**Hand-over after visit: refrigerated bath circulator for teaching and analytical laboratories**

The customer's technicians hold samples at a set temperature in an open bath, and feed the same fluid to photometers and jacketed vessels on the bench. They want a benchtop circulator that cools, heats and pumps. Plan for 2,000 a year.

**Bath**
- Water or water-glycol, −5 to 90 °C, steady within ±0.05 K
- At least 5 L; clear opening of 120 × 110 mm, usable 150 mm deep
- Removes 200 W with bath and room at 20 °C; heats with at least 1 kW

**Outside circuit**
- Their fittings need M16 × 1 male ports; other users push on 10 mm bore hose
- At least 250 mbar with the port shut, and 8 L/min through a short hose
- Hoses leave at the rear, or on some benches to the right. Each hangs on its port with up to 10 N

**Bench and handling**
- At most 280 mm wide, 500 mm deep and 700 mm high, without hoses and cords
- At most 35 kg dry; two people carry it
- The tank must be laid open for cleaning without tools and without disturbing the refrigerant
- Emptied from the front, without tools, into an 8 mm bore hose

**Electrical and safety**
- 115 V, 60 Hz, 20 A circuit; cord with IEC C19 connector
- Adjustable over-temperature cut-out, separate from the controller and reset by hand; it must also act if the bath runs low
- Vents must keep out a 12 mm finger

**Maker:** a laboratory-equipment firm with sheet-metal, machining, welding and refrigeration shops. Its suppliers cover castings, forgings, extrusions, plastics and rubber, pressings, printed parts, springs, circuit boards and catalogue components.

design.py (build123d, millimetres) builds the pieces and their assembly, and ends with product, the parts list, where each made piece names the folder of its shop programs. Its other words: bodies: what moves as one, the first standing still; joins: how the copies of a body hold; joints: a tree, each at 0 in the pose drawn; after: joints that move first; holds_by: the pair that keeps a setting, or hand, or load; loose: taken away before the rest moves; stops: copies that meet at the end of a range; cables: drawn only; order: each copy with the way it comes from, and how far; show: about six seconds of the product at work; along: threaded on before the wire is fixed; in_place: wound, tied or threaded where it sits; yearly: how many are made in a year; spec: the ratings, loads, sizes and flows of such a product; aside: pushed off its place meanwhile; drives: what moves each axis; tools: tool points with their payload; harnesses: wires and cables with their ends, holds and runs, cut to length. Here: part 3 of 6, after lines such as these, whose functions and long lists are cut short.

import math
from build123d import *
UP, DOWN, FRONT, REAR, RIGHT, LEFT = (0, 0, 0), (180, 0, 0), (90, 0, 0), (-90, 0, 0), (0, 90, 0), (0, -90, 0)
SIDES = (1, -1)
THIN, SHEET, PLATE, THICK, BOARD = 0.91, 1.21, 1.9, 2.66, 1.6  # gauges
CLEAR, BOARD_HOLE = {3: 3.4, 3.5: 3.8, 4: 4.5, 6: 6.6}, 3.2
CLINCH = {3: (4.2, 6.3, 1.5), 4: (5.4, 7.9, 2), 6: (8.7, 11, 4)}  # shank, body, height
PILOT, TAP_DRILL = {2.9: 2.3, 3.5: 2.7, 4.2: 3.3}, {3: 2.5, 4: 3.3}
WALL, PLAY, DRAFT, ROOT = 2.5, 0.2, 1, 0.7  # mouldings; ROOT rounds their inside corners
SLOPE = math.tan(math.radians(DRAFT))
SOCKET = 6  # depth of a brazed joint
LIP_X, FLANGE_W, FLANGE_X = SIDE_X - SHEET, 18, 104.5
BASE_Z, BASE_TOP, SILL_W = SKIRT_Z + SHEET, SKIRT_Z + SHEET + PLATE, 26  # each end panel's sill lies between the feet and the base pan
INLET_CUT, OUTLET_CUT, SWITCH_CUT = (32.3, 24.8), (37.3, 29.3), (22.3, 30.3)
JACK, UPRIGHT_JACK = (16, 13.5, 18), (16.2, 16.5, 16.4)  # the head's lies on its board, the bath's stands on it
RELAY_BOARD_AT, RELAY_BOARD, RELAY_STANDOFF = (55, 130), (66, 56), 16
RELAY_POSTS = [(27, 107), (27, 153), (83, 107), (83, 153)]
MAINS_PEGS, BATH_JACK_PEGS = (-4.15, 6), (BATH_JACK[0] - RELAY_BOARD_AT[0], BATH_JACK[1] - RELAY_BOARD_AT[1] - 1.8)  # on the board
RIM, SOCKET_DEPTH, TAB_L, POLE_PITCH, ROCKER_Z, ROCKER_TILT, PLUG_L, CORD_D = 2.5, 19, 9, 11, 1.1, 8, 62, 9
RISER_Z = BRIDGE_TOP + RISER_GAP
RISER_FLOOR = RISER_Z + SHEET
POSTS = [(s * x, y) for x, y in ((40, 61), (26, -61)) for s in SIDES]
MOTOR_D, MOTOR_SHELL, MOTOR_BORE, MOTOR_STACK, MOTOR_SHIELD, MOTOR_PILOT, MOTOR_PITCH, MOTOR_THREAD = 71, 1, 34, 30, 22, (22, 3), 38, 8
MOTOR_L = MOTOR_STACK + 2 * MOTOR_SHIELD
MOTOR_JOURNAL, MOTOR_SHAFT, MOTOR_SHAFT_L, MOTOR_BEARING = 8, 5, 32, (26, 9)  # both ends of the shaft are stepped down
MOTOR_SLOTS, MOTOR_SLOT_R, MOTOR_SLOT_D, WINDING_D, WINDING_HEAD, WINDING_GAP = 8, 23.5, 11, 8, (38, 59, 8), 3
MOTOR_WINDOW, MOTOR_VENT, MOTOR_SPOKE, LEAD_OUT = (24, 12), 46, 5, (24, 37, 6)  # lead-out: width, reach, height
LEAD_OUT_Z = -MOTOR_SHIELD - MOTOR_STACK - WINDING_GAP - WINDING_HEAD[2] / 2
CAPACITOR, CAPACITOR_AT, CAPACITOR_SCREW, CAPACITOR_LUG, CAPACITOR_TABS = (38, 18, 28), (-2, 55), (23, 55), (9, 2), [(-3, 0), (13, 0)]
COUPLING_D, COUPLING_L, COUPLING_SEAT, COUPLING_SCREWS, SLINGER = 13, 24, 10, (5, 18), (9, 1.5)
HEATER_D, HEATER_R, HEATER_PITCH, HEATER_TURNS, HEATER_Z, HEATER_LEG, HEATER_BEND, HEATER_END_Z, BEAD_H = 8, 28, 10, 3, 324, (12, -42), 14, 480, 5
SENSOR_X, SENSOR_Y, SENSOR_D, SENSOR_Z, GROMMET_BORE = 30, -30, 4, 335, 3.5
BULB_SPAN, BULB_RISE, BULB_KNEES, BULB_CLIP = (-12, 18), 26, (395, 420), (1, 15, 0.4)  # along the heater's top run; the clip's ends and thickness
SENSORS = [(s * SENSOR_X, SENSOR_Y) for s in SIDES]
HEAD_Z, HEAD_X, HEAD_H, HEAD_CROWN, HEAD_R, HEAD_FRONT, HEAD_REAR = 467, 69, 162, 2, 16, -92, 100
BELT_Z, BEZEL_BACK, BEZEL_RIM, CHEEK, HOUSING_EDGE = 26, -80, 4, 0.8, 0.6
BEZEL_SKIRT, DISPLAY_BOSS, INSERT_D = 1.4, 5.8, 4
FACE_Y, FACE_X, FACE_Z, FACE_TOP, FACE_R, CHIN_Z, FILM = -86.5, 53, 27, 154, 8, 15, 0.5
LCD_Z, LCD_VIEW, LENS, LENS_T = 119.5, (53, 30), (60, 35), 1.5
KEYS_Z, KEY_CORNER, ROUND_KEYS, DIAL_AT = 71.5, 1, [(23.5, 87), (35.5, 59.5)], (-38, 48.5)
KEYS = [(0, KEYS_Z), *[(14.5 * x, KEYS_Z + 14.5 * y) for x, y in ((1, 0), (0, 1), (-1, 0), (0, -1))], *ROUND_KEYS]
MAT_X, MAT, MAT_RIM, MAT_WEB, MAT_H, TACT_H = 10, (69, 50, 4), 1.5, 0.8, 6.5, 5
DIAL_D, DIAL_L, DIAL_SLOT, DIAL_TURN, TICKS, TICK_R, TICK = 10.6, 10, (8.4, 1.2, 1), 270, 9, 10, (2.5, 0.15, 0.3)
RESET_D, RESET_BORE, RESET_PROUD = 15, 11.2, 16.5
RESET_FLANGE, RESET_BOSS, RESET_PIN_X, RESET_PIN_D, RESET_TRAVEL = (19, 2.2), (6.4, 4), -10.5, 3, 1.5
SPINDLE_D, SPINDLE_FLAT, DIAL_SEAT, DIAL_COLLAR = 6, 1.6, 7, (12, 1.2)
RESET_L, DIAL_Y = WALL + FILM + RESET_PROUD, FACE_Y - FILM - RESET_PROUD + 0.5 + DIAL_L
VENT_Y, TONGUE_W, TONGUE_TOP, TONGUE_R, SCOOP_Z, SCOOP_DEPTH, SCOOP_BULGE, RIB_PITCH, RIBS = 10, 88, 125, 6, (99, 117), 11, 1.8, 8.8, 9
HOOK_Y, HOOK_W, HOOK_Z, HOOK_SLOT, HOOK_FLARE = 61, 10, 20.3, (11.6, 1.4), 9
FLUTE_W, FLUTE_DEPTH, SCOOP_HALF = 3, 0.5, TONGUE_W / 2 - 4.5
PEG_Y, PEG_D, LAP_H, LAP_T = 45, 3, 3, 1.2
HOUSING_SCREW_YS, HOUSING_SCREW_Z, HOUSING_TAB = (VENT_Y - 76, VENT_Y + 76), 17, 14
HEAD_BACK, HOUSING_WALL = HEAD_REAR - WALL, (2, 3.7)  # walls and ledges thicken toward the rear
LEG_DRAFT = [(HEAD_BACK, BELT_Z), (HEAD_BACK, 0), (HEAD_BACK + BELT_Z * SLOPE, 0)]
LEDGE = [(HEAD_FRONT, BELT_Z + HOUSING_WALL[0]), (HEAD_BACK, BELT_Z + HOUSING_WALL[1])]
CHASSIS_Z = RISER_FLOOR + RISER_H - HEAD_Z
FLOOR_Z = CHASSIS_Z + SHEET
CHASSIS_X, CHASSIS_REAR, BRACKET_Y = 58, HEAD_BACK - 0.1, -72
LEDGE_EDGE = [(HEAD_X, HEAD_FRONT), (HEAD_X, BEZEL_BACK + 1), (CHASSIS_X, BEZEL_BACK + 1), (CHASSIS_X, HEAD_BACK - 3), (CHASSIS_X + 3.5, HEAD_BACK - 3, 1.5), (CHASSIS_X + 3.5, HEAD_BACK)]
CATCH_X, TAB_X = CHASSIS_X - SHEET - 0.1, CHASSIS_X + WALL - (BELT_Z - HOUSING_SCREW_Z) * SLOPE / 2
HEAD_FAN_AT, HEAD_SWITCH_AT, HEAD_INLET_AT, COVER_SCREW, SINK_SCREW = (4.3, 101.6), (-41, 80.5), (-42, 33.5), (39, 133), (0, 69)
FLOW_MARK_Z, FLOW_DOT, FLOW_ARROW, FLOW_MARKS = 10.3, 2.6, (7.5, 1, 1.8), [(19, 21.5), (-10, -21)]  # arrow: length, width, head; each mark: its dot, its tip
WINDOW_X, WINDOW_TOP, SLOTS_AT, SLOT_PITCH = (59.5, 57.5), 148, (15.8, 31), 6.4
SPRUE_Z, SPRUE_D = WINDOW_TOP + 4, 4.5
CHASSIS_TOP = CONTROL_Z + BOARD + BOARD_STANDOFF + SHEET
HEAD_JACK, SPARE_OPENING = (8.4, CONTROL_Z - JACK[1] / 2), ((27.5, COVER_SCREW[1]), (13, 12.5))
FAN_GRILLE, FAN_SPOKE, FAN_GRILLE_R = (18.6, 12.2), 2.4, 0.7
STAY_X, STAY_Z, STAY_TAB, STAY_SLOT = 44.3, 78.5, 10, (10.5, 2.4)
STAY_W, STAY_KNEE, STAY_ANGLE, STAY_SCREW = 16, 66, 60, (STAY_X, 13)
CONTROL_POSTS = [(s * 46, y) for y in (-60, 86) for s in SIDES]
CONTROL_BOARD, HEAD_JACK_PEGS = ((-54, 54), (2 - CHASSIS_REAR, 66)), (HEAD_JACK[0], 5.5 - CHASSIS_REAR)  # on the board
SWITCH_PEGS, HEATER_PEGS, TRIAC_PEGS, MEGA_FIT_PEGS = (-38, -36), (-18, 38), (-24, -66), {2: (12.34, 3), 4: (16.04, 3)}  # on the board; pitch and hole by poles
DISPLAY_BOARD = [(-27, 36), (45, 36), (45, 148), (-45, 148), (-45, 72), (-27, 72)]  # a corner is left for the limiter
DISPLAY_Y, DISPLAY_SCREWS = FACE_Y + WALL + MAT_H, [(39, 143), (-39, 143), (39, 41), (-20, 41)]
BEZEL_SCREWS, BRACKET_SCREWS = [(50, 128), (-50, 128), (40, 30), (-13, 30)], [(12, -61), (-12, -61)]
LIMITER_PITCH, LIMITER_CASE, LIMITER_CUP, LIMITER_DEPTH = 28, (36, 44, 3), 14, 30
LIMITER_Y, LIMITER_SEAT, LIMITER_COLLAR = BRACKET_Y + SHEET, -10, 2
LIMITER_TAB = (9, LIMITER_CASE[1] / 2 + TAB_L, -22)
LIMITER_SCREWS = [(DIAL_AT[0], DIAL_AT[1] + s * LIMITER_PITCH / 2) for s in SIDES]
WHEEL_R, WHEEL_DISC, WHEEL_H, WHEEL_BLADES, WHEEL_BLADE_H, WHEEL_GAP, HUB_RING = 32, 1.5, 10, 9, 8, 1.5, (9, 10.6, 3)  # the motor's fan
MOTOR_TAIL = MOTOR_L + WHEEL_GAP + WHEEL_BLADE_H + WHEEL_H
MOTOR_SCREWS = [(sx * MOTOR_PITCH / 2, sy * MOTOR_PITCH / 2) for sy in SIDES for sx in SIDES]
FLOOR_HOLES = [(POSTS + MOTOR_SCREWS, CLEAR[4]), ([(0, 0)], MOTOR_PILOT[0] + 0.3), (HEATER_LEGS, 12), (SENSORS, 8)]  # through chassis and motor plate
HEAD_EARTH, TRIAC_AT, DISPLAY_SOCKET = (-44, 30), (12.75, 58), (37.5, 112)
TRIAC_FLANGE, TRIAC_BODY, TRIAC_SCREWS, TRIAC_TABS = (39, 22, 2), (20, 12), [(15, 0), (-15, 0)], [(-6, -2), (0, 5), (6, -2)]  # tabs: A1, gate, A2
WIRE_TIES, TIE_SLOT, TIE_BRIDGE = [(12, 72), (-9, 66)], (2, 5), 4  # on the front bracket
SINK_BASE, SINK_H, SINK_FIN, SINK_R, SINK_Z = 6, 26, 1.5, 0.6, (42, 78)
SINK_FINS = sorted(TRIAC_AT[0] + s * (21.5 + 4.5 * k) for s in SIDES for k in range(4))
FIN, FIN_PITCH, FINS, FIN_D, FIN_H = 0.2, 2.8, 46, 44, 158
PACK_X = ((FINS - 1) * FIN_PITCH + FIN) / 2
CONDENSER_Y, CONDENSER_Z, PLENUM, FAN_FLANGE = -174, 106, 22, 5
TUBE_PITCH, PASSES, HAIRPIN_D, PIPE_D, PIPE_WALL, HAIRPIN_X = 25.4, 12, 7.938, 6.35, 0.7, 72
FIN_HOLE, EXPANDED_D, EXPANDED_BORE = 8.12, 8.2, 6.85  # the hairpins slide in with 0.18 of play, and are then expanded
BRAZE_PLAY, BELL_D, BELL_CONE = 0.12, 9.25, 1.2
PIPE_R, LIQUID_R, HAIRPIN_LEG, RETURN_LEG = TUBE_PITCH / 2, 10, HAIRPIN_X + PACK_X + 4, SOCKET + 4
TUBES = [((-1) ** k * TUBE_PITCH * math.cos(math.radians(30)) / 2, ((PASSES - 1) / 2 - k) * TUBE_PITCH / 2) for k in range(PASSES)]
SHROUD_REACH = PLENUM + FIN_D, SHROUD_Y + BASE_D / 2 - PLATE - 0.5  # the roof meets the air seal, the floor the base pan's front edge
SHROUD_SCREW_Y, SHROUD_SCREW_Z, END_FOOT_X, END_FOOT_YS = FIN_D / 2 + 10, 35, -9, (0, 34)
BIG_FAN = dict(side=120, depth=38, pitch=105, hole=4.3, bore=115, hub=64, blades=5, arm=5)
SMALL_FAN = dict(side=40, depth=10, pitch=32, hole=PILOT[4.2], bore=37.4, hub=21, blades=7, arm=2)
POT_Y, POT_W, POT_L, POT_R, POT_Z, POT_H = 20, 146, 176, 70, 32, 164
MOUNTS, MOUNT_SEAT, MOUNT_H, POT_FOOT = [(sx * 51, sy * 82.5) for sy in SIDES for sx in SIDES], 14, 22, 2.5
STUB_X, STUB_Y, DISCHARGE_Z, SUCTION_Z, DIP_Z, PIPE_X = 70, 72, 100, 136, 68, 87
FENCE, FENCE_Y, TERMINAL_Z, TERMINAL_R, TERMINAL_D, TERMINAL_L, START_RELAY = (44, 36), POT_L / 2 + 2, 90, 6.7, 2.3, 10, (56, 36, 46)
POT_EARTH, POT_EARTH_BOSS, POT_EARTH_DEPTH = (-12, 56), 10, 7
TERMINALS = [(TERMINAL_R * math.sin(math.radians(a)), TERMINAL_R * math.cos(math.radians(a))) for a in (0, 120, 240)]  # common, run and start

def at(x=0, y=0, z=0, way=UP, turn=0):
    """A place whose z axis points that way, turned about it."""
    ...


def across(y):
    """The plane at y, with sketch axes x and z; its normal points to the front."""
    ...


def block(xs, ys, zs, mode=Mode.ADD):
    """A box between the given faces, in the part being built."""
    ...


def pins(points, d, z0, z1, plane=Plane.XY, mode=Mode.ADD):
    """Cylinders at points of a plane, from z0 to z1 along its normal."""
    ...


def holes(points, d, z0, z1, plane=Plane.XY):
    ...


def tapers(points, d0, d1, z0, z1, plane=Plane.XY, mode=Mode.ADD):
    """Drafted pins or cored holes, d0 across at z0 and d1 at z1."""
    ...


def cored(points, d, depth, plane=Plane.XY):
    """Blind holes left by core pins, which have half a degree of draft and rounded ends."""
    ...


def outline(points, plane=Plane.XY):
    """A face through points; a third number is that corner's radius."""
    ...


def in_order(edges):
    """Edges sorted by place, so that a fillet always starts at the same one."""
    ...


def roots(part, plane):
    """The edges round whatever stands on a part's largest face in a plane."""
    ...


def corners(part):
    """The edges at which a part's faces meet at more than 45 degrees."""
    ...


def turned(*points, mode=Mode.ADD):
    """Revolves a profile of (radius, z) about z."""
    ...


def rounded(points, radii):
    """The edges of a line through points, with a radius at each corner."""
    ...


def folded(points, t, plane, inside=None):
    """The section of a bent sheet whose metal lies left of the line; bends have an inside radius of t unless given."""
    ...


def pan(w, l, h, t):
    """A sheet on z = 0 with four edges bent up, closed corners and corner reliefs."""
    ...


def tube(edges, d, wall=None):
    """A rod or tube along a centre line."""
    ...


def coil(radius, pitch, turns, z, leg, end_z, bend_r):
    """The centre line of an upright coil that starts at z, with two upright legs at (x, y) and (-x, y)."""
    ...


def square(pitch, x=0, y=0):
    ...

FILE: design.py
def make_motor_coil():
    head_z, (wide, reach, high) = WINDING_GAP - MOTOR_SHIELD, LEAD_OUT
    with BuildPart() as winding:
        with BuildSketch(Plane.XY.offset(head_z)):
            with PolarLocations(MOTOR_SLOT_R + (MOTOR_SLOT_D - WINDING_D - PLAY) / 2, MOTOR_SLOTS):
                Circle(WINDING_D / 2)
        extrude(amount=-MOTOR_STACK - 2 * WINDING_GAP)
        with Locations(at(z=head_z), at(z=-MOTOR_L - head_z, way=DOWN)):
            add(sleeve(*WINDING_HEAD))
        block((-wide / 2, wide / 2), (-reach, -MOTOR_SLOT_R), (LEAD_OUT_Z - high / 2, LEAD_OUT_Z + high / 2))
    return winding.part


def make_motor_brackets():
    """Both end shields in their shell. Air enters by the windows beside the mounting face, and leaves by the vents under the fan wheel."""
    (hub, seat), (wide, reach, high) = MOTOR_BEARING, LEAD_OUT
    with BuildPart() as brackets:
        pins([(0, 0)], MOTOR_D, -MOTOR_L, 0)
        holes([(0, 0)], MOTOR_D - 2 * MOTOR_SHELL, WALL - MOTOR_L, -WALL)
        with BuildSketch(Plane.XZ, Plane.YZ):
            with Locations((0, -MOTOR_SHIELD / 2)):
                RectangleRounded(*MOTOR_WINDOW, 3)
        extrude(amount=MOTOR_D, both=True, mode=Mode.SUBTRACT)
        pins([(0, 0)], hub, -seat, 0)
        pins([(0, 0)], hub, -MOTOR_L, seat - MOTOR_L)
        pins([(0, 0)], MOTOR_PILOT[0], 0, MOTOR_PILOT[1])
        pins(MOTOR_SCREWS, 9, -seat, 0)
        holes(MOTOR_SCREWS, 4, -MOTOR_THREAD, 0)
        holes([(0, 0)], MOTOR_JOURNAL + 0.08, -MOTOR_L, MOTOR_PILOT[1])
        with BuildSketch(Plane.XY.offset(-MOTOR_L)):
            Circle(MOTOR_VENT / 2)
            Circle(hub / 2, mode=Mode.SUBTRACT)
            for turn in (0, 90):
                Rectangle(MOTOR_D, MOTOR_SPOKE, rotation=turn, mode=Mode.SUBTRACT)
        extrude(amount=WALL, mode=Mode.SUBTRACT)
        block((-wide / 2, wide / 2), (-reach, 0), (LEAD_OUT_Z - high / 2, LEAD_OUT_Z + high / 2), Mode.SUBTRACT)
    return brackets.part


def make_motor_rotor():
    inner = MOTOR_BEARING[1] + PLAY
    with BuildPart() as rotor:
        pins([(0, 0)], MOTOR_BORE - 0.6, -MOTOR_SHIELD - MOTOR_STACK, -MOTOR_SHIELD)
        pins([(0, 0)], MOTOR_JOURNAL + 2, inner - MOTOR_L, -inner)  # bearing shoulders
        pins([(0, 0)], MOTOR_JOURNAL, WHEEL_H - MOTOR_TAIL, MOTOR_SHAFT_L + COUPLING_SEAT - COUPLING_L - 0.5)
        pins([(0, 0)], MOTOR_SHAFT, -MOTOR_TAIL, MOTOR_SHAFT_L)
    return rotor.part


def make_run_capacitor():
    screw = tuple(a - b for a, b in zip(CAPACITOR_SCREW, CAPACITOR_AT))
    with BuildPart() as capacitor:
        with BuildSketch():
            RectangleRounded(*CAPACITOR[:2], 1.5)
        extrude(amount=CAPACITOR[2])
        with BuildSketch():
            SlotCenterPoint((screw[0] / 2, 0), screw, CAPACITOR_LUG[0])
        extrude(amount=CAPACITOR_LUG[1])
        holes([screw], CLEAR[3], 0, CAPACITOR_LUG[1])
        for x, y in CAPACITOR_TABS:
            block((x - 3.15, x + 3.15), (y - 0.4, y + 0.4), (CAPACITOR[2], CAPACITOR[2] + TAB_L))
    return capacitor.part


def make_motor_fan():
    """The blades hang under the disc, over the motor's vents, and draw about 8 m3/h up through its slots: 34 W of loss warm the winding by about 40 K.
    z = 0 lies on the shoulder of the motor's shaft."""
    with BuildPart() as wheel:
        seat = HUB_RING[0] / 2 + 0.04  # for the spring ring that keeps the warm hub tight
        turned((0, 0), (WHEEL_R, 0), (WHEEL_R, WHEEL_DISC), (seat + 0.2, WHEEL_DISC, ROOT), (seat, WHEEL_H - HUB_RING[2]), (seat, WHEEL_H, 0.4), (0, WHEEL_H))
        with BuildSketch():
            with PolarLocations(WHEEL_R - 8.6, WHEEL_BLADES):
                SlotOverall(16, 1.3)
        extrude(amount=-WHEEL_BLADE_H, taper=DRAFT)
        fillet(roots(wheel, Plane.XY), 0.4)
        holes([(0, 0)], MOTOR_SHAFT - 0.09, 0, WHEEL_H)
        tapers([(0, 0)], MOTOR_SHAFT + 0.5, MOTOR_SHAFT - 0.2, 0, 3.5, mode=Mode.SUBTRACT)
    return wheel.part


# ---------------------------------------------------------------- head


def head_section(inset, y):
    """The head's outline across at y: upright sides, a crowned top and round lower corners."""
    x, top = HEAD_X - inset, HEAD_H - inset
    edges = rounded([(-x, top), (-x, inset), (x, inset), (x, top)], HEAD_R - inset)
    return across(y) * Face(Wire([*edges, Edge.make_three_point_arc((x, top), (0, top + HEAD_CROWN), (-x, top))]))

def housing_hollow():
    with BuildPart() as hollow:
        loft([head_section(wall, y) for wall, y in zip(HOUSING_WALL, (HEAD_FRONT, HEAD_BACK))])
        fillet(hollow.edges().filter_by_position(Axis.Y, BEZEL_BACK, 2 * VENT_Y).group_by(Axis.Z)[-1], WALL / 2)
    return hollow.part


def lap(play):
    """The step in which the top of a side vent lies on the housing, against the push of fingers in its scoop."""
    x = HEAD_X - LAP_T - play
    with BuildPart() as step:
        block((-x, x), (HEAD_FRONT, HEAD_REAR), (TONGUE_TOP - LAP_H + 3 * play, HEAD_H))
        fillet(step.edges().filter_by(Axis.Y).group_by(Axis.Z)[0], ROOT)
    return step.part


def tongue_opening(s):
    """The opening for a side vent, cut from that side."""
    with BuildPart() as opening:
        with BuildSketch(Plane.YZ.offset(s * HEAD_X)):
            with Locations((VENT_Y, 0)):
                RectangleRounded(TONGUE_W + 2 * PLAY, 2 * (TONGUE_TOP + PLAY), TONGUE_R + PLAY)
        extrude(amount=s * (CHASSIS_X - HEAD_X), taper=DRAFT)
        add(lap(0.1), mode=Mode.SUBTRACT)
    return opening.part


def make_head_housing():
    cheek = [(HEAD_X - WALL - 2 * CHEEK, HEAD_REAR), (HEAD_X - WALL, HEAD_REAR + CHEEK)]
    with BuildPart() as housing:
        extrude(head_section(0, HEAD_FRONT), HEAD_REAR + CHEEK - HEAD_FRONT, dir=(0, 1, 0))
        extrude(outline(cheek + [(-x, y) for x, y in cheek[::-1]]), HEAD_H + 2 * HEAD_CROWN, dir=(0, 0, 1), mode=Mode.SUBTRACT)  # the sides stand proud of the rear frame
        block((-HEAD_X, HEAD_X), (HEAD_FRONT, HEAD_REAR + CHEEK), (0, BELT_Z), Mode.SUBTRACT)
        outer = corners(housing).filter_by(lambda edge: abs(edge.center().X) > HEAD_X - 0.1)
        fillet([edge for edge in outer if edge.center().Y > BEZEL_BACK and edge.center().Z > BELT_Z + 1], HOUSING_EDGE)
        add(housing_hollow(), mode=Mode.SUBTRACT)
        block((2.2 - HEAD_X, HEAD_X - 2.2), (HEAD_FRONT, BEZEL_BACK), (BELT_Z, HEAD_H + HEAD_CROWN), Mode.SUBTRACT)
        extrude(head_section(WALL + PLAY, HEAD_BACK), WALL, dir=(0, 1, 0))  # rear frame, its legs drafted downward
        extrude(outline(LEG_DRAFT, Plane.YZ), HEAD_X, both=True, mode=Mode.SUBTRACT)
        with BuildPart():  # ledges behind the side vents
            extrude(outline([*LEDGE, (HEAD_BACK, BELT_Z), (HEAD_FRONT, BELT_Z)], Plane.YZ), HEAD_X - 1, both=True)
            extrude(outline(LEDGE_EDGE + [(-x, *rest) for x, *rest in LEDGE_EDGE[::-1]]), HEAD_H, dir=(0, 0, 1), mode=Mode.SUBTRACT)
        with BuildSketch(Plane.XY.offset(BELT_Z)):  # screw tabs
            with Locations(*[(s * (CHASSIS_X + WALL / 2), y) for s in SIDES for y in HOUSING_SCREW_YS]):
                Rectangle(WALL, HOUSING_TAB)
        extrude(amount=HOUSING_SCREW_Z - 6 - BELT_Z, taper=DRAFT / 2)
        tab_roots = housing.edges(Select.LAST).filter_by_position(Axis.Z, BELT_Z - 0.1, BELT_Z + 0.1)
        fillet(in_order(edge for edge in tab_roots if CHASSIS_X + 1 < abs(edge.center().X) < CHASSIS_X + WALL + 0.1), ROOT)
        holes([(y, HOUSING_SCREW_Z) for y in HOUSING_SCREW_YS], CLEAR[3], -HEAD_X, HEAD_X, Plane.YZ)
        add([tongue_opening(s) for s in SIDES], mode=Mode.SUBTRACT)
        with BuildSketch(across(HEAD_REAR)) as window:
            Polygon((-WINDOW_X[0], 0), (WINDOW_X[0], 0), (WINDOW_X[1], WINDOW_TOP), (-WINDOW_X[1], WINDOW_TOP), align=None)
            fillet(window.vertices().group_by(Axis.Y)[-1], 3)
        extrude(amount=WALL, mode=Mode.SUBTRACT)
        frame = housing.edges().filter_by_position(Axis.Y, HEAD_BACK - 0.01, HEAD_BACK + 0.01).filter_by_position(Axis.Z, HEAD_H / 2, HEAD_H + HEAD_CROWN)
        fillet([edge for edge in frame if abs(edge.center().X) > WINDOW_X[0] or edge.center().Z > WINDOW_TOP + 1], ROOT)
        lengthwise = corners(housing).filter_by(lambda edge: abs((edge % 0.5).Y) > 0.9 and edge.length > 10).filter_by_position(Axis.Z, BELT_Z - 0.1, LEDGE[1][1])
        fillet([edge for edge in lengthwise if CHASSIS_X + 1 < abs(edge.center().X) < HEAD_X - 1 and edge.length < TONGUE_W / 1.5], ROOT)  # along the ledges
        tapers([(0, SPRUE_Z)], SPRUE_D, SPRUE_D + CHEEK / 20, 0, -CHEEK, across(HEAD_REAR))  # the stub of the sprue
    return housing.part


def bezel_dish(shift):
    """The recess round the control face, open at the top, moved back by shift."""
    with BuildPart() as dish:
        for y, x, z, r in ((HEAD_FRONT - shift - 1, HEAD_X - BEZEL_RIM, CHIN_Z, 15), (HEAD_FRONT, HEAD_X - BEZEL_RIM, CHIN_Z, 15), (FACE_Y, FACE_X + PLAY, FACE_Z - PLAY, FACE_R)):
            with BuildSketch(across(y + shift)):
                with Locations((0, z + HEAD_H)):
                    RectangleRounded(2 * x, 2 * HEAD_H, r)
        loft(ruled=True)
    return dish.part


def key_outlines(grow, plane):
    """Four arrow keys round the enter key, and two round keys."""
    with BuildSketch(plane, mode=Mode.PRIVATE) as keys:
        with Locations((0, KEYS_Z)):
            Circle(20 + grow)
            Circle(9.8 - grow, mode=Mode.SUBTRACT)
            for s in SIDES:
                Rectangle(50, 3 - 2 * grow, rotation=s * 45, mode=Mode.SUBTRACT)
            fillet(keys.vertices().filter_by(lambda corner: abs(corner.Y - KEYS_Z) > 1), KEY_CORNER + grow)
            Circle(6.8 + grow)
        with Locations(*ROUND_KEYS):
            Circle(5 + grow)
    return keys.sketch


def bezel_rebates(grow):
    """The steps in which the housing's sides close over the bezel, grown by a wall."""
    with BuildPart() as rebates:
        with BuildSketch(across(HEAD_FRONT)):
            with Locations(*[(s * (HEAD_X + HEAD_R), BELT_Z - 0.3 - grow) for s in SIDES]):
                RectangleRounded(2 * (HEAD_R + WALL + grow) + PLAY, 2 * HEAD_H, 0.5 + grow, align=(Align.CENTER, Align.MIN))
        extrude(amount=HEAD_FRONT - BEZEL_BACK, taper=DRAFT)
    return rebates.part


def bezel_hollow():
    with BuildPart() as hollow:
        loft([head_section(WALL + 0.15, HEAD_FRONT + WALL), head_section(WALL, BEZEL_BACK)])
        add(bezel_dish(WALL), mode=Mode.SUBTRACT)
        foot = hollow.edges().group_by(Axis.Y)[0].filter_by_position(Axis.Z, CHIN_Z - 1, FACE_TOP)
        fillet(in_order(edge for edge in foot if abs(edge.center().X) < HEAD_X - BEZEL_RIM + 0.1), WALL)
        add(bezel_rebates(BEZEL_SKIRT), mode=Mode.SUBTRACT)
        fillet(corners(hollow).filter_by_position(Axis.Y, HEAD_FRONT, BEZEL_BACK - 1), ROOT)
    return hollow.part


def make_bezel():
    with BuildPart() as bezel:
        loft([head_section(0.15, HEAD_FRONT), head_section(0, BEZEL_BACK - PLAY)])
        add([bezel_rebates(0), bezel_dish(0), bezel_hollow()], mode=Mode.SUBTRACT)
        for points, d, bore, y in ((DISPLAY_SCREWS, DISPLAY_BOSS, PILOT[2.9] + 0.1, DISPLAY_Y), (BEZEL_SCREWS, 2 * INSERT_D, INSERT_D, BRACKET_Y)):  # bosses behind the overlay
            with BuildPart():
                with BuildSketch(across(y)):
                    with Locations(*points):
                        Circle(d / 2)
                extrude(amount=y - HEAD_FRONT - 1, taper=-0.5)
                add(bezel_dish(1), mode=Mode.SUBTRACT)
            fillet(in_order(bezel.edges(Select.NEW)), ROOT)
            cored(points, bore, y - FACE_Y - 0.7 * WALL, across(y))
        extrude(key_outlines(0.3, across(FACE_Y)), -WALL, mode=Mode.SUBTRACT)
        for size, depth in ((LCD_VIEW, WALL), ((LENS[0] + 2 * ROOT, LENS[1] + 2 * ROOT), LENS_T - FILM)):
            with BuildSketch(across(FACE_Y)):
                with Locations((0, LCD_Z)):
                    RectangleRounded(*size, 1.5)
            extrude(amount=-depth, mode=Mode.SUBTRACT)
        seat = bezel.faces().filter_by(Axis.Y).filter_by_position(Axis.Y, FACE_Y + FILM, FACE_Y + LENS_T)[0]
        fillet(in_order(seat.outer_wire().edges()), ROOT)
        holes([DIAL_AT], RESET_D + 4 * PLAY, -WALL, 0, across(FACE_Y))
    return bezel.part


def make_overlay():
    with BuildPart() as film:
        with BuildSketch() as sheet:
            with Locations((0, (FACE_Z + FACE_TOP) / 2)):
                Rectangle(2 * FACE_X, FACE_TOP - FACE_Z)
            fillet(sheet.vertices().group_by(Axis.Y)[0], FACE_R)
            with Locations((0, LCD_Z)):
                RectangleRounded(LENS[0] + 2 * PLAY, LENS[1] + 2 * PLAY, 1.5, mode=Mode.SUBTRACT)
        extrude(amount=FILM)
        extrude(key_outlines(0.3, Plane.XY), FILM, mode=Mode.SUBTRACT)
        holes([DIAL_AT], RESET_D + 4 * PLAY, 0, FILM)
        with BuildSketch(Plane.XY.offset(FILM)):  # the limiter's scale
            with Locations(DIAL_AT), PolarLocations(TICK_R, TICKS, 90 - DIAL_TURN / 2, DIAL_TURN, endpoint=True):
                Rectangle(*TICK[:2])
        extrude(amount=-TICK[2], mode=Mode.SUBTRACT)
    return film.part


def make_window():
    with BuildPart() as window:
        with BuildSketch():
            RectangleRounded(*LENS, 1.5)
        extrude(amount=LENS_T)
    return window.part


def mat_block(inset, high):
    with BuildPart() as pad:
        with BuildSketch():
            with Locations((MAT_X, KEYS_Z)):
                RectangleRounded(MAT[0] - 2 * inset, MAT[1] - 2 * inset, MAT[2] - inset)
        extrude(amount=high, taper=DRAFT)
    return pad.part


def make_keymat():
    """z = 0 lies on the display board; a pip under each key works a tact switch."""
    key_h = WALL + FILM + 0.6
    with BuildPart() as mat:
        add(mat_block(0, MAT_H))
        add(mat_block(MAT_RIM, MAT_H - MAT_WEB), mode=Mode.SUBTRACT)
        extrude(key_outlines(0, Plane.XY.offset(MAT_H)), key_h)
        fillet(mat.edges().group_by(Axis.Z)[-1], 0.5)
        tapers(KEYS, 7.2, 5.2, MAT_H + key_h, MAT_H + key_h + 0.4)
        pins(KEYS, 4, TACT_H + 0.25, MAT_H - MAT_WEB)
    return mat.part


def make_dial():
    """Sets the limiter; it lies captive inside the reset ring, so only a screwdriver turns it."""
    with BuildPart() as dial:
        collar = [(DIAL_COLLAR[0] / 2, 0), (DIAL_COLLAR[0] / 2, DIAL_COLLAR[1]), (DIAL_D / 2, DIAL_COLLAR[1], 0.5)]
        turned((0, 0), *collar, (DIAL_D / 2 - DIAL_L * SLOPE, DIAL_L, 0.5), (0, DIAL_L))
        with BuildSketch(Plane.XY.offset(DIAL_L)):
            SlotOverall(*DIAL_SLOT[:2], rotation=-50)
        extrude(amount=-DIAL_SLOT[2], mode=Mode.SUBTRACT)
        fillet(dial.edges(Select.LAST).group_by(Axis.Z)[0], 0.4)
        with BuildSketch():  # tight on the spindle's flat
            Circle(SPINDLE_D / 2 - 0.05)
            with Locations((0, SPINDLE_FLAT)):
                Rectangle(SPINDLE_D, SPINDLE_D, align=(Align.CENTER, Align.MIN), mode=Mode.SUBTRACT)
        extrude(amount=DIAL_SEAT, mode=Mode.SUBTRACT)
        fillet(dial.edges(Select.LAST).group_by(Axis.Z)[-1], ROOT)
    return dial.part


def make_reset_ring():
    """Pressing it resets the limiter, whose button springs it back. z = 0 is where its flange stops on the back of the bezel."""
    pin, lean = [(RESET_PIN_X, 0)], RESET_L * SLOPE
    with BuildPart() as ring:
        with BuildSketch() as flange:  # with a lug for the button
            Circle(RESET_FLANGE[0] / 2)
            SlotCenterPoint((RESET_PIN_X / 2, 0), pin[0], RESET_BOSS[0] + 2)
            fillet(flange.vertices().filter_by_position(Axis.X, RESET_PIN_X + 1, -1), 1.5)
        extrude(amount=-RESET_FLANGE[1])
        tapers(pin, RESET_BOSS[0], RESET_BOSS[0] - 0.2, 0, -RESET_BOSS[1])
        fillet(roots(ring, Plane.XY.offset(-RESET_FLANGE[1])), 0.5)
        tapers([(0, 0)], RESET_D, RESET_D - 2 * lean, 0, RESET_L)
        fillet(roots(ring, Plane.XY) + ring.edges().group_by(Axis.Z)[-1], 0.5)
        tapers([(0, 0)], RESET_BORE + lean + 0.1, RESET_BORE, -RESET_FLANGE[1], RESET_L, mode=Mode.SUBTRACT)
        with BuildPart(mode=Mode.SUBTRACT) as recess:  # for the dial's collar
            step = FACE_Y + WALL - DIAL_Y + DIAL_COLLAR[1] + RESET_TRAVEL + 0.8
            tapers([(0, 0)], DIAL_COLLAR[0] + 0.7, DIAL_COLLAR[0] + 2 * PLAY, -RESET_BOSS[1], step)
            fillet(recess.edges().sort_by(Axis.Z)[-1], 0.4)
        holes(pin, RESET_PIN_D - 0.1, -RESET_BOSS[1], -1)
    return ring.part


def scoop(grow, half):
    """The finger scoop's room in the side vent, grown by a wall."""
    low, high, depth = SCOOP_Z[0] - 3 * grow, SCOOP_Z[1] + grow, SCOOP_DEPTH + 2 * grow
    side = [(HEAD_X, half), (0, half - HEAD_X * SLOPE)]
    with BuildPart() as room:
        with BuildSketch(Plane.XZ):
            with BuildLine():
                start, end = (HEAD_X, low), (HEAD_X - depth, high)
                SagittaArc(start, end, -SCOOP_BULGE)
                Polyline(end, (HEAD_X, high + depth * SLOPE), start)
            make_face()
        extrude(amount=half, both=True)
        extrude(outline(side + [(x, -y) for x, y in side[::-1]]), HEAD_H, dir=(0, 0, 1), mode=Mode.INTERSECT)
        fillet(in_order(room.edges() - room.edges().group_by(Axis.X)[-1]), ROOT + grow)
    return room.part


def flute():
    """A groove from an air slot up the tongue and on through the scoop."""
    (low, high), floor = SCOOP_Z, HEAD_X - FLUTE_DEPTH
    with BuildPart() as room:
        with BuildSketch(Plane.XZ) as side:
            with BuildLine():
                arc = SagittaArc((floor, low), (floor - SCOOP_DEPTH, high - FLUTE_DEPTH * SLOPE), -SCOOP_BULGE)
                Polyline(arc @ 1, (HEAD_X + 1, high + (SCOOP_DEPTH + 1) * SLOPE), (HEAD_X + 1, HEAD_R), (floor, HEAD_R), arc @ 0)
            make_face()
            fillet(side.vertices().sort_by_distance((floor, low, 0))[0], WALL)
        extrude(amount=FLUTE_W / 2 - 0.05, both=True)
        fillet(corners(room).filter_by_position(Axis.X, 0, HEAD_X + 0.9), ROOT)
    return room.part


def hook_slot(s):
    """The slot over a snap hook, through which its back and barb are formed."""
    depth = HEAD_X - WALL - CATCH_X
    with BuildPart() as slot:
        with BuildSketch(Plane.YZ.offset(HEAD_X - WALL)) as throat:
            with Locations((s * HOOK_Y, HOOK_Z - depth * SLOPE)):
                SlotOverall(*HOOK_SLOT, align=(Align.CENTER, Align.MIN))
        extrude(amount=-depth, taper=DRAFT)
        extrude(throat.sketch, WALL, taper=-HOOK_FLARE)  # the mouth flares to stiffen the mould's blade
    return slot.part


def make_side_vent():
    """Symmetric about y = 0, so one moulding serves both sides."""
    half, inner = (HEAD_REAR - BEZEL_BACK) / 2, HEAD_X - WALL
    face, back = Plane.YZ.offset(HEAD_X), Plane.YZ.offset(inner)
    flutes = [(k - (RIBS - 1) / 2) * RIB_PITCH for k in range(RIBS)]
    hook = [(inner, 0.7), (CATCH_X - 0.5, 0.7), (CATCH_X - 2.5, -0.4), (CATCH_X - 2.5, -1.4), (inner, -1.8)]
    with BuildPart() as vent:
        extrude(head_section(0, 0), half, both=True)
        extrude(head_section(WALL, 0), half, both=True, mode=Mode.SUBTRACT)
        with BuildSketch(face):
            Rectangle(2 * half, 2 * (BELT_Z - PLAY))
        extrude(amount=0.5 - HEAD_R, taper=DRAFT, mode=Mode.INTERSECT)
        with BuildSketch(back) as tongue:
            with Locations((0, (HEAD_R + TONGUE_TOP) / 2)):
                Rectangle(TONGUE_W, TONGUE_TOP - HEAD_R)
            fillet(tongue.vertices().group_by(Axis.Y)[-1], TONGUE_R)
        extrude(amount=WALL)
        fillet(corners(vent).filter_by(lambda edge: edge.length < 2 * WALL).sort_by_distance((HEAD_X, 0, BELT_Z))[:2], ROOT)
        add(scoop(WALL, SCOOP_HALF + 2))
        fillet(roots(vent, back), ROOT)
        add([scoop(0, SCOOP_HALF), lap(0)], mode=Mode.SUBTRACT)
        with Locations(*[(0, y) for y in flutes]):
            add(flute(), mode=Mode.SUBTRACT)
        with BuildSketch(face):  # air slots
            with Locations(*[(y, 3.5) for y in flutes]):
                RectangleRounded(FLUTE_W, BELT_Z - 5.5, ROOT, align=(Align.CENTER, Align.MIN))
        extrude(amount=-12, taper=DRAFT, mode=Mode.SUBTRACT)
        with BuildPart():  # snap hooks
            extrude(outline([(x, HOOK_Z + z) for x, z in hook], Plane.XZ), half, both=True)
            with BuildSketch(back):
                with Locations(*[(s * HOOK_Y, HOOK_Z) for s in SIDES]):
                    Rectangle(HOOK_W, HOOK_W)
            extrude(amount=-HEAD_R, taper=DRAFT, mode=Mode.INTERSECT)
        add([hook_slot(s) for s in SIDES], mode=Mode.SUBTRACT)
        tapers([(s * PEG_Y, HOOK_Z) for s in SIDES], PEG_D + 0.4, PEG_D - 0.1, inner, CATCH_X - 1.5, Plane.YZ)
        with BuildSketch(back):  # ribs that bear on the chassis
            with Locations(*[(s * PEG_Y, HOOK_Z) for s in SIDES]), GridLocations(8, 1, 2, 1):
                SlotOverall(6, 1.5, rotation=90)
        extrude(amount=CHASSIS_X - inner, taper=DRAFT)
        feet = roots(vent, back).filter_by_position(Axis.Z, HEAD_R, BELT_Z)
        fillet([edge for edge in feet if abs(edge.center().Y) < HOOK_Y - HOOK_W or edge.center().Z < HOOK_Z - 1.5], ROOT)
    return vent.part


def make_chassis():
    flange_top, rear = BELT_Z - 1, across(CHASSIS_REAR)
    with BuildPart() as chassis:
        profile = [(BEZEL_BACK + 2, CHASSIS_Z), (CHASSIS_REAR, CHASSIS_Z), (CHASSIS_REAR, CHASSIS_TOP), (CHASSIS_REAR - FLANGE_W, CHASSIS_TOP)]
        extrude(folded(profile, SHEET, Plane.YZ), CHASSIS_X - 5, both=True)
        block((-CHASSIS_X - 3, CHASSIS_X + 3), (CHASSIS_REAR - SHEET, CHASSIS_REAR), (CHASSIS_Z + 4, CHASSIS_TOP - 3))
        sides = [(-CHASSIS_X, flange_top), (-CHASSIS_X, CHASSIS_Z), (CHASSIS_X, CHASSIS_Z), (CHASSIS_X, flange_top)]
        extrude(folded(sides, SHEET, across(BEZEL_BACK + 2)), CHASSIS_REAR - BEZEL_BACK - 5, dir=(0, 1, 0))
        with BuildSketch(rear) as openings:
            with Locations(HEAD_FAN_AT):
                Circle(FAN_GRILLE[0])
                Circle(FAN_GRILLE[1], mode=Mode.SUBTRACT)
                for turn in (0, 90):
                    Rectangle(SMALL_FAN["side"], FAN_SPOKE, rotation=turn, mode=Mode.SUBTRACT)
            fillet(openings.vertices(), FAN_GRILLE_R)
            with Locations((STAY_X, STAY_Z)):
                Rectangle(*STAY_SLOT, align=(Align.CENTER, Align.MIN))
            with Locations(SLOTS_AT), GridLocations(SLOT_PITCH, 1, 12, 1):
                SlotOverall(28, 2.6, rotation=90)
            for place, size in ((HEAD_SWITCH_AT, SWITCH_CUT), (HEAD_INLET_AT, INLET_CUT[::-1]), (HEAD_JACK, (JACK[0] + 0.8, JACK[1] + 0.8)), SPARE_OPENING):
                with Locations(place):
                    Rectangle(*size)
            with Locations(SINK_SCREW, *square(SMALL_FAN["pitch"], *HEAD_FAN_AT)):
                Circle(CLEAR[4] / 2)
            length, wide, head = FLOW_ARROW
            half = [(head, -wide), (head, -wide / 2), (length, -wide / 2)]
            for dot, tip in FLOW_MARKS:  # cut through, over the return and the supply port
                with Locations((dot, FLOW_MARK_Z)):
                    Circle(FLOW_DOT / 2)
                with Locations((tip, FLOW_MARK_Z)):
                    Polygon((0, 0), *half, *[(x, -z) for x, z in half[::-1]], align=None)
            with Locations(COVER_SCREW):
                Circle(CLINCH[3][0] / 2)
        extrude(amount=SHEET, mode=Mode.SUBTRACT)
        with BuildSketch(Plane.YZ):  # sides and floor
            with Locations(*[(VENT_Y + s * HOOK_Y, HOOK_Z - 1.4) for s in SIDES]):
                Rectangle(HOOK_W + 2 * PLAY, 3)
            with Locations(*[(VENT_Y + s * PEG_Y, HOOK_Z) for s in SIDES]):
                Circle((PEG_D + PLAY) / 2)
            with Locations(*[(y, HOUSING_SCREW_Z) for y in HOUSING_SCREW_YS]):
                Circle(CLINCH[3][0] / 2)
            with Locations((VENT_Y, 14.5)), GridLocations(2 * RIB_PITCH, 1, 4, 1):
                RectangleRounded(13, 11, 2)
        extrude(amount=CHASSIS_X, both=True, mode=Mode.SUBTRACT)
        for points, d in (*FLOOR_HOLES, (BRACKET_SCREWS, CLINCH[4][0]), ([STAY_SCREW, CAPACITOR_SCREW], CLINCH[3][0]), ([HEAD_EARTH], 4)):
            holes(points, d, CHASSIS_Z, FLOOR_Z)
        holes(CONTROL_POSTS[2:], CLEAR[3], CHASSIS_TOP - SHEET, CHASSIS_TOP)
    return chassis.part


def make_front_bracket():
    with BuildPart() as bracket:
        profile = [(BRACKET_Y + FLANGE_W, CHASSIS_TOP), (BRACKET_Y, CHASSIS_TOP), (BRACKET_Y, FLOOR_Z), (BRACKET_Y + FLANGE_W, FLOOR_Z)]
        extrude(folded(profile, SHEET, Plane.YZ), CHASSIS_X - 3, both=True)
        for s in SIDES:  # the foot passes between the posts' screws
            block((s * (POSTS[2][0] - 6), s * CHASSIS_X), (BRACKET_Y, 0), (FLOOR_Z, FLOOR_Z + 4), Mode.SUBTRACT)
        with BuildSketch(across(BRACKET_Y)):
            with Locations((DISPLAY_SOCKET[0] - 16, DISPLAY_SOCKET[1] - 4)):
                RectangleRounded(46, 40, 5)
            with Locations(*WIRE_TIES), GridLocations(TIE_BRIDGE + TIE_SLOT[0], 1, 2, 1):  # ties keep the heater's wires off the motor's fan
                Rectangle(*TIE_SLOT)
            for points, d in (([DIAL_AT], 10), ([(DIAL_AT[0] + RESET_PIN_X, DIAL_AT[1])], CLEAR[4]), (LIMITER_SCREWS, CLEAR[4]), (BEZEL_SCREWS, CLEAR[3])):
                with Locations(*points):
                    Circle(d / 2)
        extrude(amount=-SHEET, mode=Mode.SUBTRACT)
        holes(BRACKET_SCREWS, CLEAR[4], FLOOR_Z, FLOOR_Z + SHEET)
        holes(CONTROL_POSTS[:2], CLEAR[3], CHASSIS_TOP - SHEET, CHASSIS_TOP)
    return bracket.part


def make_rear_stay():
    """Braces the chassis's rear wall against the push of plug and switch; its tab lies in a slot of that wall."""
    toe, heel = STAY_SCREW[1] - STAY_W / 2, STAY_KNEE - (STAY_Z - FLOOR_Z) / math.tan(math.radians(STAY_ANGLE))
    with BuildPart() as stay:  # all but the tab
        extrude(folded([(toe, FLOOR_Z), (heel, FLOOR_Z), (STAY_KNEE, STAY_Z), (CHASSIS_REAR, STAY_Z)], SHEET, Plane.YZ), STAY_W / 2, both=True)
        fillet(stay.edges().filter_by(Axis.Z).group_by(Axis.Y)[0], 3)
        for s in SIDES:
            block((s * STAY_TAB / 2, s * STAY_W), (CHASSIS_REAR - SHEET, CHASSIS_REAR), (STAY_Z, STAY_Z + SHEET), Mode.SUBTRACT)
        holes([(0, STAY_SCREW[1])], CLEAR[3], FLOOR_Z, FLOOR_Z + SHEET)
    return stay.part


def make_port_cover():
    """The origin is under its screw."""
    with BuildPart() as cover:
        extrude(folded([(3.5, THIN), (-17.7, THIN), (-17.7, -4.5)], THIN, Plane.XY), 6, both=True)
        fillet(cover.edges().filter_by(Axis.Y).group_by(Axis.X)[-1], 1)
        holes([(0, 0)], CLEAR[3], -THIN, 0, Plane.XZ)
    return cover.part


def make_heat_sink():
    """Its back lies on y = 0."""
    side = SINK_FIN / 2
    comb = [p for x in SINK_FINS for p in ((x - side, -SINK_BASE), (x - side, -SINK_H), (x + side, -SINK_H), (x + side, -SINK_BASE))]
    with BuildPart() as sink:
        with BuildSketch(Plane.XY.offset(SINK_Z[0])) as section:
            Polygon((comb[0][0], 0), *comb[1:-1], (comb[-1][0], 0), align=None)
            fillet(section.vertices(), SINK_R)
        extrude(amount=SINK_Z[1] - SINK_Z[0])
        holes([SINK_SCREW], 4, 0, SINK_BASE, Plane.XZ)
        holes([(TRIAC_AT[0] + x, TRIAC_AT[1]) for x, _ in TRIAC_SCREWS], 4, 0, SINK_BASE, Plane.XZ)
    return sink.part


def make_triac():
    (long, wide, thick), (d, high) = TRIAC_FLANGE, TRIAC_BODY
    with BuildPart() as triac:
        with BuildSketch():
            SlotOverall(long, wide)
        extrude(amount=thick)
        pins([(0, 0)], d, 0, high)
        for x, y in TRIAC_TABS:
            block((x - 0.4, x + 0.4), (y - 3.15, y + 3.15), (high, high + TAB_L))
        holes(TRIAC_SCREWS, CLEAR[4], 0, thick)
    return triac.part


def bare_board(points, screws, *pegs):
    """Each of pegs is a connector's pair: their middle, pitch and hole."""
    with BuildPart() as board:
        extrude(outline(points), BOARD, dir=(0, 0, 1))
        holes(screws, BOARD_HOLE, 0, BOARD)
        for (x, y), pitch, d in pegs:
            holes([(x + s * pitch / 2, y) for s in SIDES], d, 0, BOARD)
    return board.part


def make_control_board():
    """It hangs parts down, so its y runs toward the front."""
    (left, right), (rear, front) = CONTROL_BOARD
    screen_legs = (HEAD_JACK_PEGS[0], HEAD_JACK_PEGS[1] + 3.43), 16.26, 1.57
    headers = [(place, *MEGA_FIT_PEGS[poles]) for place, poles in ((SWITCH_PEGS, 2), (HEATER_PEGS, 2), (TRIAC_PEGS, 4))]
    return bare_board([(left, rear), (right, rear), (right, front), (left, front)], [(x, -y) for x, y in CONTROL_POSTS], (HEAD_JACK_PEGS, 12.7, 3.25), screen_legs, *headers)


def make_display_board():
    return bare_board(DISPLAY_BOARD, DISPLAY_SCREWS)


def make_relay_board():
    """Its parts face the compressor; the jack stands on its back."""
    x, y = RELAY_BOARD[0] / 2, RELAY_BOARD[1] / 2
    screws = [(px - RELAY_BOARD_AT[0], pz - RELAY_BOARD_AT[1]) for px, pz in RELAY_POSTS]
    return bare_board([(-x, -y), (x, -y), (x, y), (-x, y)], screws, (MAINS_PEGS, *MEGA_FIT_PEGS[4]), (BATH_JACK_PEGS, 11.43, 3.65))


def make_display():
    with BuildPart() as display:
        block((-31, 31), (-19, 19), (0, 3.5))  # backlight
        block((-29, 29), (-17.5, 17.5), (3.5, 6.2))
    return display.part


def make_limiter_body():
    """Its face lies on z = 0 and the spindle points to +z."""
    with BuildPart() as body:
        with BuildSketch():
            RectangleRounded(*LIMITER_CASE)
        extrude(amount=-LIMITER_CUP)
        for x, d, travel in ((0, SPINDLE_D, 0), (RESET_PIN_X, RESET_PIN_D, RESET_TRAVEL)):
            holes([(x, 0)], d + 0.1, LIMITER_SEAT, 0)
            holes([(x, 0)], d + 2 * LIMITER_COLLAR + PLAY, LIMITER_SEAT - travel - 0.05, LIMITER_SEAT + LIMITER_COLLAR + 0.05)
        holes([(0, s * LIMITER_PITCH / 2) for s in SIDES], 4, -6, 0)
    return body.part


def make_limiter_switch():
    """The ceramic switch block behind the steel cup, with its two tabs."""
    x, y, z = LIMITER_TAB
    with BuildPart() as switch:
        with BuildSketch(Plane.XY.offset(-LIMITER_CUP)):
            RectangleRounded(*LIMITER_CASE)
        extrude(amount=LIMITER_CUP - LIMITER_DEPTH)
        for s in SIDES:
            block((s * x - 3.15, s * x + 3.15), (y - TAB_L, y), (z - 0.4, z + 0.4))
    return switch.part


def limiter_stem(d, tip):
    """A pin whose collar is held in the limiter's body."""
    collar = [(d / 2 + LIMITER_COLLAR, LIMITER_SEAT), (d / 2 + LIMITER_COLLAR, LIMITER_SEAT + LIMITER_COLLAR), (d / 2, LIMITER_SEAT + LIMITER_COLLAR)]
    turned((0, LIMITER_SEAT), *collar, (d / 2, tip - d / 10), (0.4 * d, tip), (0, tip))


def make_limiter_spindle():
    tip = LIMITER_Y - DIAL_Y + DIAL_SEAT
    with BuildPart() as spindle:
        limiter_stem(SPINDLE_D, tip)
        extrude(outline([(SPINDLE_FLAT - 0.6, tip), (SPINDLE_FLAT, tip - 0.6), (SPINDLE_FLAT, tip / 2), (SPINDLE_D, tip / 2), (SPINDLE_D, tip)], Plane.YZ), SPINDLE_D, both=True, mode=Mode.SUBTRACT)
    return spindle.part


def make_limiter_button():
    with BuildPart() as button:
        limiter_stem(RESET_PIN_D, LIMITER_Y - FACE_Y - WALL - 1)
    return button.part


def heater_top():
    """The place where the heater's top turn runs out level: z along the run, y upward, and x toward the pump's axis."""
    run = coil(HEATER_R, HEATER_PITCH, HEATER_TURNS, HEATER_Z, HEATER_LEG, RISER_Z, HEATER_BEND)[-3]
    return Plane(run @ 0, Vector(0, 0, 1).cross(run % 0), run % 0)

def make_limiter_bulb():
    """The bulb lies along the heater's top turn, which is the first to fall dry. Its capillary rises through a sleeve in the grommet to the limiter."""
    top, beside, z = heater_top(), -(HEATER_D + SENSOR_D) / 2, HEAD_Z + DIAL_AT[1]
    start, corner = (top.from_local_coords((beside, 0, s)) for s in (BULB_SPAN[1], BULB_RISE))
    line = [start, corner, (corner.X, corner.Y, BULB_KNEES[0]), (*SENSORS[1], BULB_KNEES[1]), (*SENSORS[1], z), (SENSORS[1][0], LIMITER_Y + LIMITER_DEPTH, z)]
    with BuildPart() as bulb:
        add(tube(rounded(line, 6), 1.5))
        pins([(beside, 0)], SENSOR_D, *BULB_SPAN, top)
        pins(SENSORS[1:], SENSOR_D, RISER_Z - 8, RISER_FLOOR + 8)
    return bulb.part


def make_bulb_clip():
    """A spring band that is pushed on over the bulb, and snaps round the heater's sheath."""
    start, end, t = BULB_CLIP
    with BuildPart() as clip:
        for grow, mode in ((t, Mode.ADD), (-0.03, Mode.SUBTRACT)):
            big, small, apart = HEATER_D / 2 + grow, SENSOR_D / 2 + grow, (HEATER_D + SENSOR_D) / 2
            lean = math.asin((big - small) / apart)
            flank = [(x - r * math.sin(lean), r * math.cos(lean)) for x, r in ((0, big), (-apart, small))]
            with BuildSketch(Plane.XY.offset(start)):
                Circle(big)
                Polygon(*flank, *[(x, -y) for x, y in flank[::-1]], align=None)
                with Locations((-apart, 0)):
                    Circle(small)
            extrude(amount=end - start, mode=mode)
        block((HEATER_D / 4, HEATER_D), (-HEATER_D, HEATER_D), (start, end), Mode.SUBTRACT)
    return clip.part


# ---------------------------------------------------------------- refrigeration


def make_fin_pack():
    """Fins with collars, stacked along x about the origin."""
    with BuildPart() as pack:
        with GridLocations(FIN_PITCH, 1, FINS, 1):
            Box(FIN, FIN_D, FIN_H)
        pins(TUBES, FIN_HOLE + 2 * FIN, -PACK_X, PACK_X, Plane.YZ)
        holes(TUBES, FIN_HOLE, -PACK_X, PACK_X, Plane.YZ)
    return pack.part


def u_line(leg):
    """A U along z whose ends lie on z = 0, a tube pitch apart along y."""
    return rounded([(0, -PIPE_R, 0), (0, -PIPE_R, leg + PIPE_R), (0, PIPE_R, leg + PIPE_R), (0, PIPE_R, 0)], PIPE_R)


def hairpin_blank():
    return tube(u_line(HAIRPIN_LEG), HAIRPIN_D, PIPE_WALL)


def make_hairpin():
    """As expanded into the fins and end plates from its open ends, which the same stroke then sizes into bells for brazing."""
    bore, neck, end = (HAIRPIN_D + BRAZE_PLAY) / 2, SOCKET + BELL_CONE, HAIRPIN_X + PACK_X + SHEET
    with BuildPart() as leg:
        turned((bore, 0), (BELL_D / 2, 0), (BELL_D / 2, SOCKET), (EXPANDED_D / 2, neck), (EXPANDED_D / 2, end), (EXPANDED_BORE / 2, end), (EXPANDED_BORE / 2, neck), (bore, SOCKET))
    with BuildPart() as hairpin:
        add(hairpin_blank())
        split(bisect_by=Plane.XY.offset(end))
        with Locations(*[(0, s * PIPE_R) for s in SIDES]):
            add(leg.part)
    return hairpin.part


def make_return_bend():
    return tube(u_line(RETURN_LEG), HAIRPIN_D, PIPE_WALL)


def make_end_plate():
    """It lies from x = 0 to one sheet, level with the fin pack's middle."""
    foot = BASE_TOP - CONDENSER_Z
    with BuildPart() as plate:
        extrude(folded([(END_FOOT_X - 7, foot), (SHEET, foot), (SHEET, FIN_H / 2)], SHEET, across(-FIN_D / 2 + 4)), FIN_D + PLENUM - 4, dir=(0, 1, 0))
        block((-FIN_D, SHEET), (-FIN_D, END_FOOT_YS[0] - 8), (foot, foot + 10), Mode.SUBTRACT)  # clears the cabinet's foot
        holes(TUBES, EXPANDED_D, 0, SHEET, Plane.YZ)
        holes([(SHROUD_SCREW_Y, s * SHROUD_SCREW_Z) for s in SIDES], CLEAR[3.5], 0, SHEET, Plane.YZ)
        holes([(END_FOOT_X, y) for y in END_FOOT_YS], PILOT[4.2], foot, foot + SHEET)
    return plate.part


def make_fan_shroud():
    """Its roof and floor run forward over the fins, so that the fan draws only from the front grille."""
    y = FIN_H / 2 + PLAY
    with BuildPart() as shroud:
        add(pan(2 * PACK_X, 2 * (y + SHEET), PLENUM - 1, SHEET))
        for s, reach in zip(SIDES, SHROUD_REACH):
            block((-PACK_X, PACK_X), (s * y, s * (y + SHEET)), (PLENUM - 1, reach))
        holes([(0, 0)], BIG_FAN["bore"], 0, SHEET)
        holes(square(BIG_FAN["pitch"]), CLINCH[4][0], 0, SHEET)
        holes([(s * SHROUD_SCREW_Z, FIN_D / 2 + PLENUM - SHROUD_SCREW_Y) for s in SIDES], PILOT[3.5], -PACK_X, PACK_X, Plane.YZ)
    return shroud.part


def fan_frame(side, depth, pitch, hole, bore, hub, blades, arm):
    """The outlet face lies on z = 0; air flows toward -z."""
    with BuildPart() as frame:
        with BuildSketch(Plane.XY, Plane.XY.offset(depth - FAN_FLANGE)):
            RectangleRounded(side, side, (side - pitch) * 0.42)
        extrude(amount=FAN_FLANGE)
        pins([(0, 0)], side - 0.4, 0, depth)
        holes([(0, 0)], bore, 0, depth)
        with BuildSketch():
            Circle(hub / 2)
            with PolarLocations((bore + hub) / 4, 3, -90):
                Rectangle((bore - hub) / 2 + 1, 4)
        extrude(amount=arm)
        holes(square(pitch), hole, 0, depth)
    return frame.part


def fan_rotor(side, depth, pitch, hole, bore, hub, blades, arm):
    low, high, tip = arm + 0.4, depth - 0.5, bore / 2 - 0.012 * side - 0.1
    with BuildPart() as blade:
        for r, lean in ((hub / 2 - 3, 48), (tip + 2, 28)):
            c, s = math.cos(math.radians(lean)), math.sin(math.radians(lean))
            half = (high - low - 0.8) / s * 0.4
            with BuildSketch(Plane((r, 0, (low + high) / 2), (0, c, s), (1, 0, 0))):
                with BuildLine():
                    ThreePointArc((-half, 0), (0, half * 0.14 + 0.5 + side / 150), (half, 0))
                    ThreePointArc((half, 0), (0, half * 0.14), (-half, 0))
                make_face()
        loft()
        pins([(0, 0)], 2 * tip, low, high, mode=Mode.INTERSECT)
    with BuildPart() as rotor:
        pins([(0, 0)], hub, low, high)
        fillet(rotor.edges().group_by(Axis.Z)[-1], hub * 0.04)
        with PolarLocations(0, blades):
            add(blade.part)
    return rotor.part


def make_compressor():
    """The hermetic pot with its feet and three copper stubs; heights are from the floor."""
    foot_z = BASE_TOP + MOUNT_SEAT
    with BuildPart() as pot:
        with BuildSketch(Plane.XY.offset(POT_Z)):
            RectangleRounded(POT_W, POT_L, POT_R)
        extrude(amount=POT_H)
        fillet(pot.edges().group_by(Axis.Z)[-1], 52)
        fillet(pot.edges().group_by(Axis.Z)[0], 40)
        with BuildSketch(Plane.XY.offset(POT_Z + POT_H / 2)):  # welded seam
            RectangleRounded(POT_W + 5, POT_L + 5, POT_R + 2.5)
        extrude(amount=8)
        with BuildSketch(Plane.XY.offset(foot_z)):
            for x, y in MOUNTS[:2]:
                SlotCenterPoint((0, 0), (x, y), 28)
        extrude(amount=POT_FOOT)
        holes(MOUNTS, 16, foot_z, foot_z + POT_FOOT)
        for s, y, z in ((1, -STUB_Y, DISCHARGE_Z), (-1, -STUB_Y, SUCTION_Z), (-1, STUB_Y, DISCHARGE_Z)):
            pins([(y, z)], 8.2, 0, s * STUB_X, Plane.YZ)
            holes([(y, z)], PIPE_D + 0.1, s * (STUB_X - 16), s * STUB_X, Plane.YZ)
        with BuildSketch(across(FENCE_Y)):  # terminal fence
            with Locations((0, TERMINAL_Z)):
                Rectangle(*FENCE)
        extrude(amount=FENCE_Y)
        pins([(x, TERMINAL_Z + z) for x, z in TERMINALS], TERMINAL_D, -TERMINAL_L, 0, across(FENCE_Y))
        pins([POT_EARTH], POT_EARTH_BOSS, 0, 2 * POT_EARTH_DEPTH, across(FENCE_Y))  # earth boss, welded to the shell
        holes([POT_EARTH], 4, 0, POT_EARTH_DEPTH, across(FENCE_Y))
    return pot.part
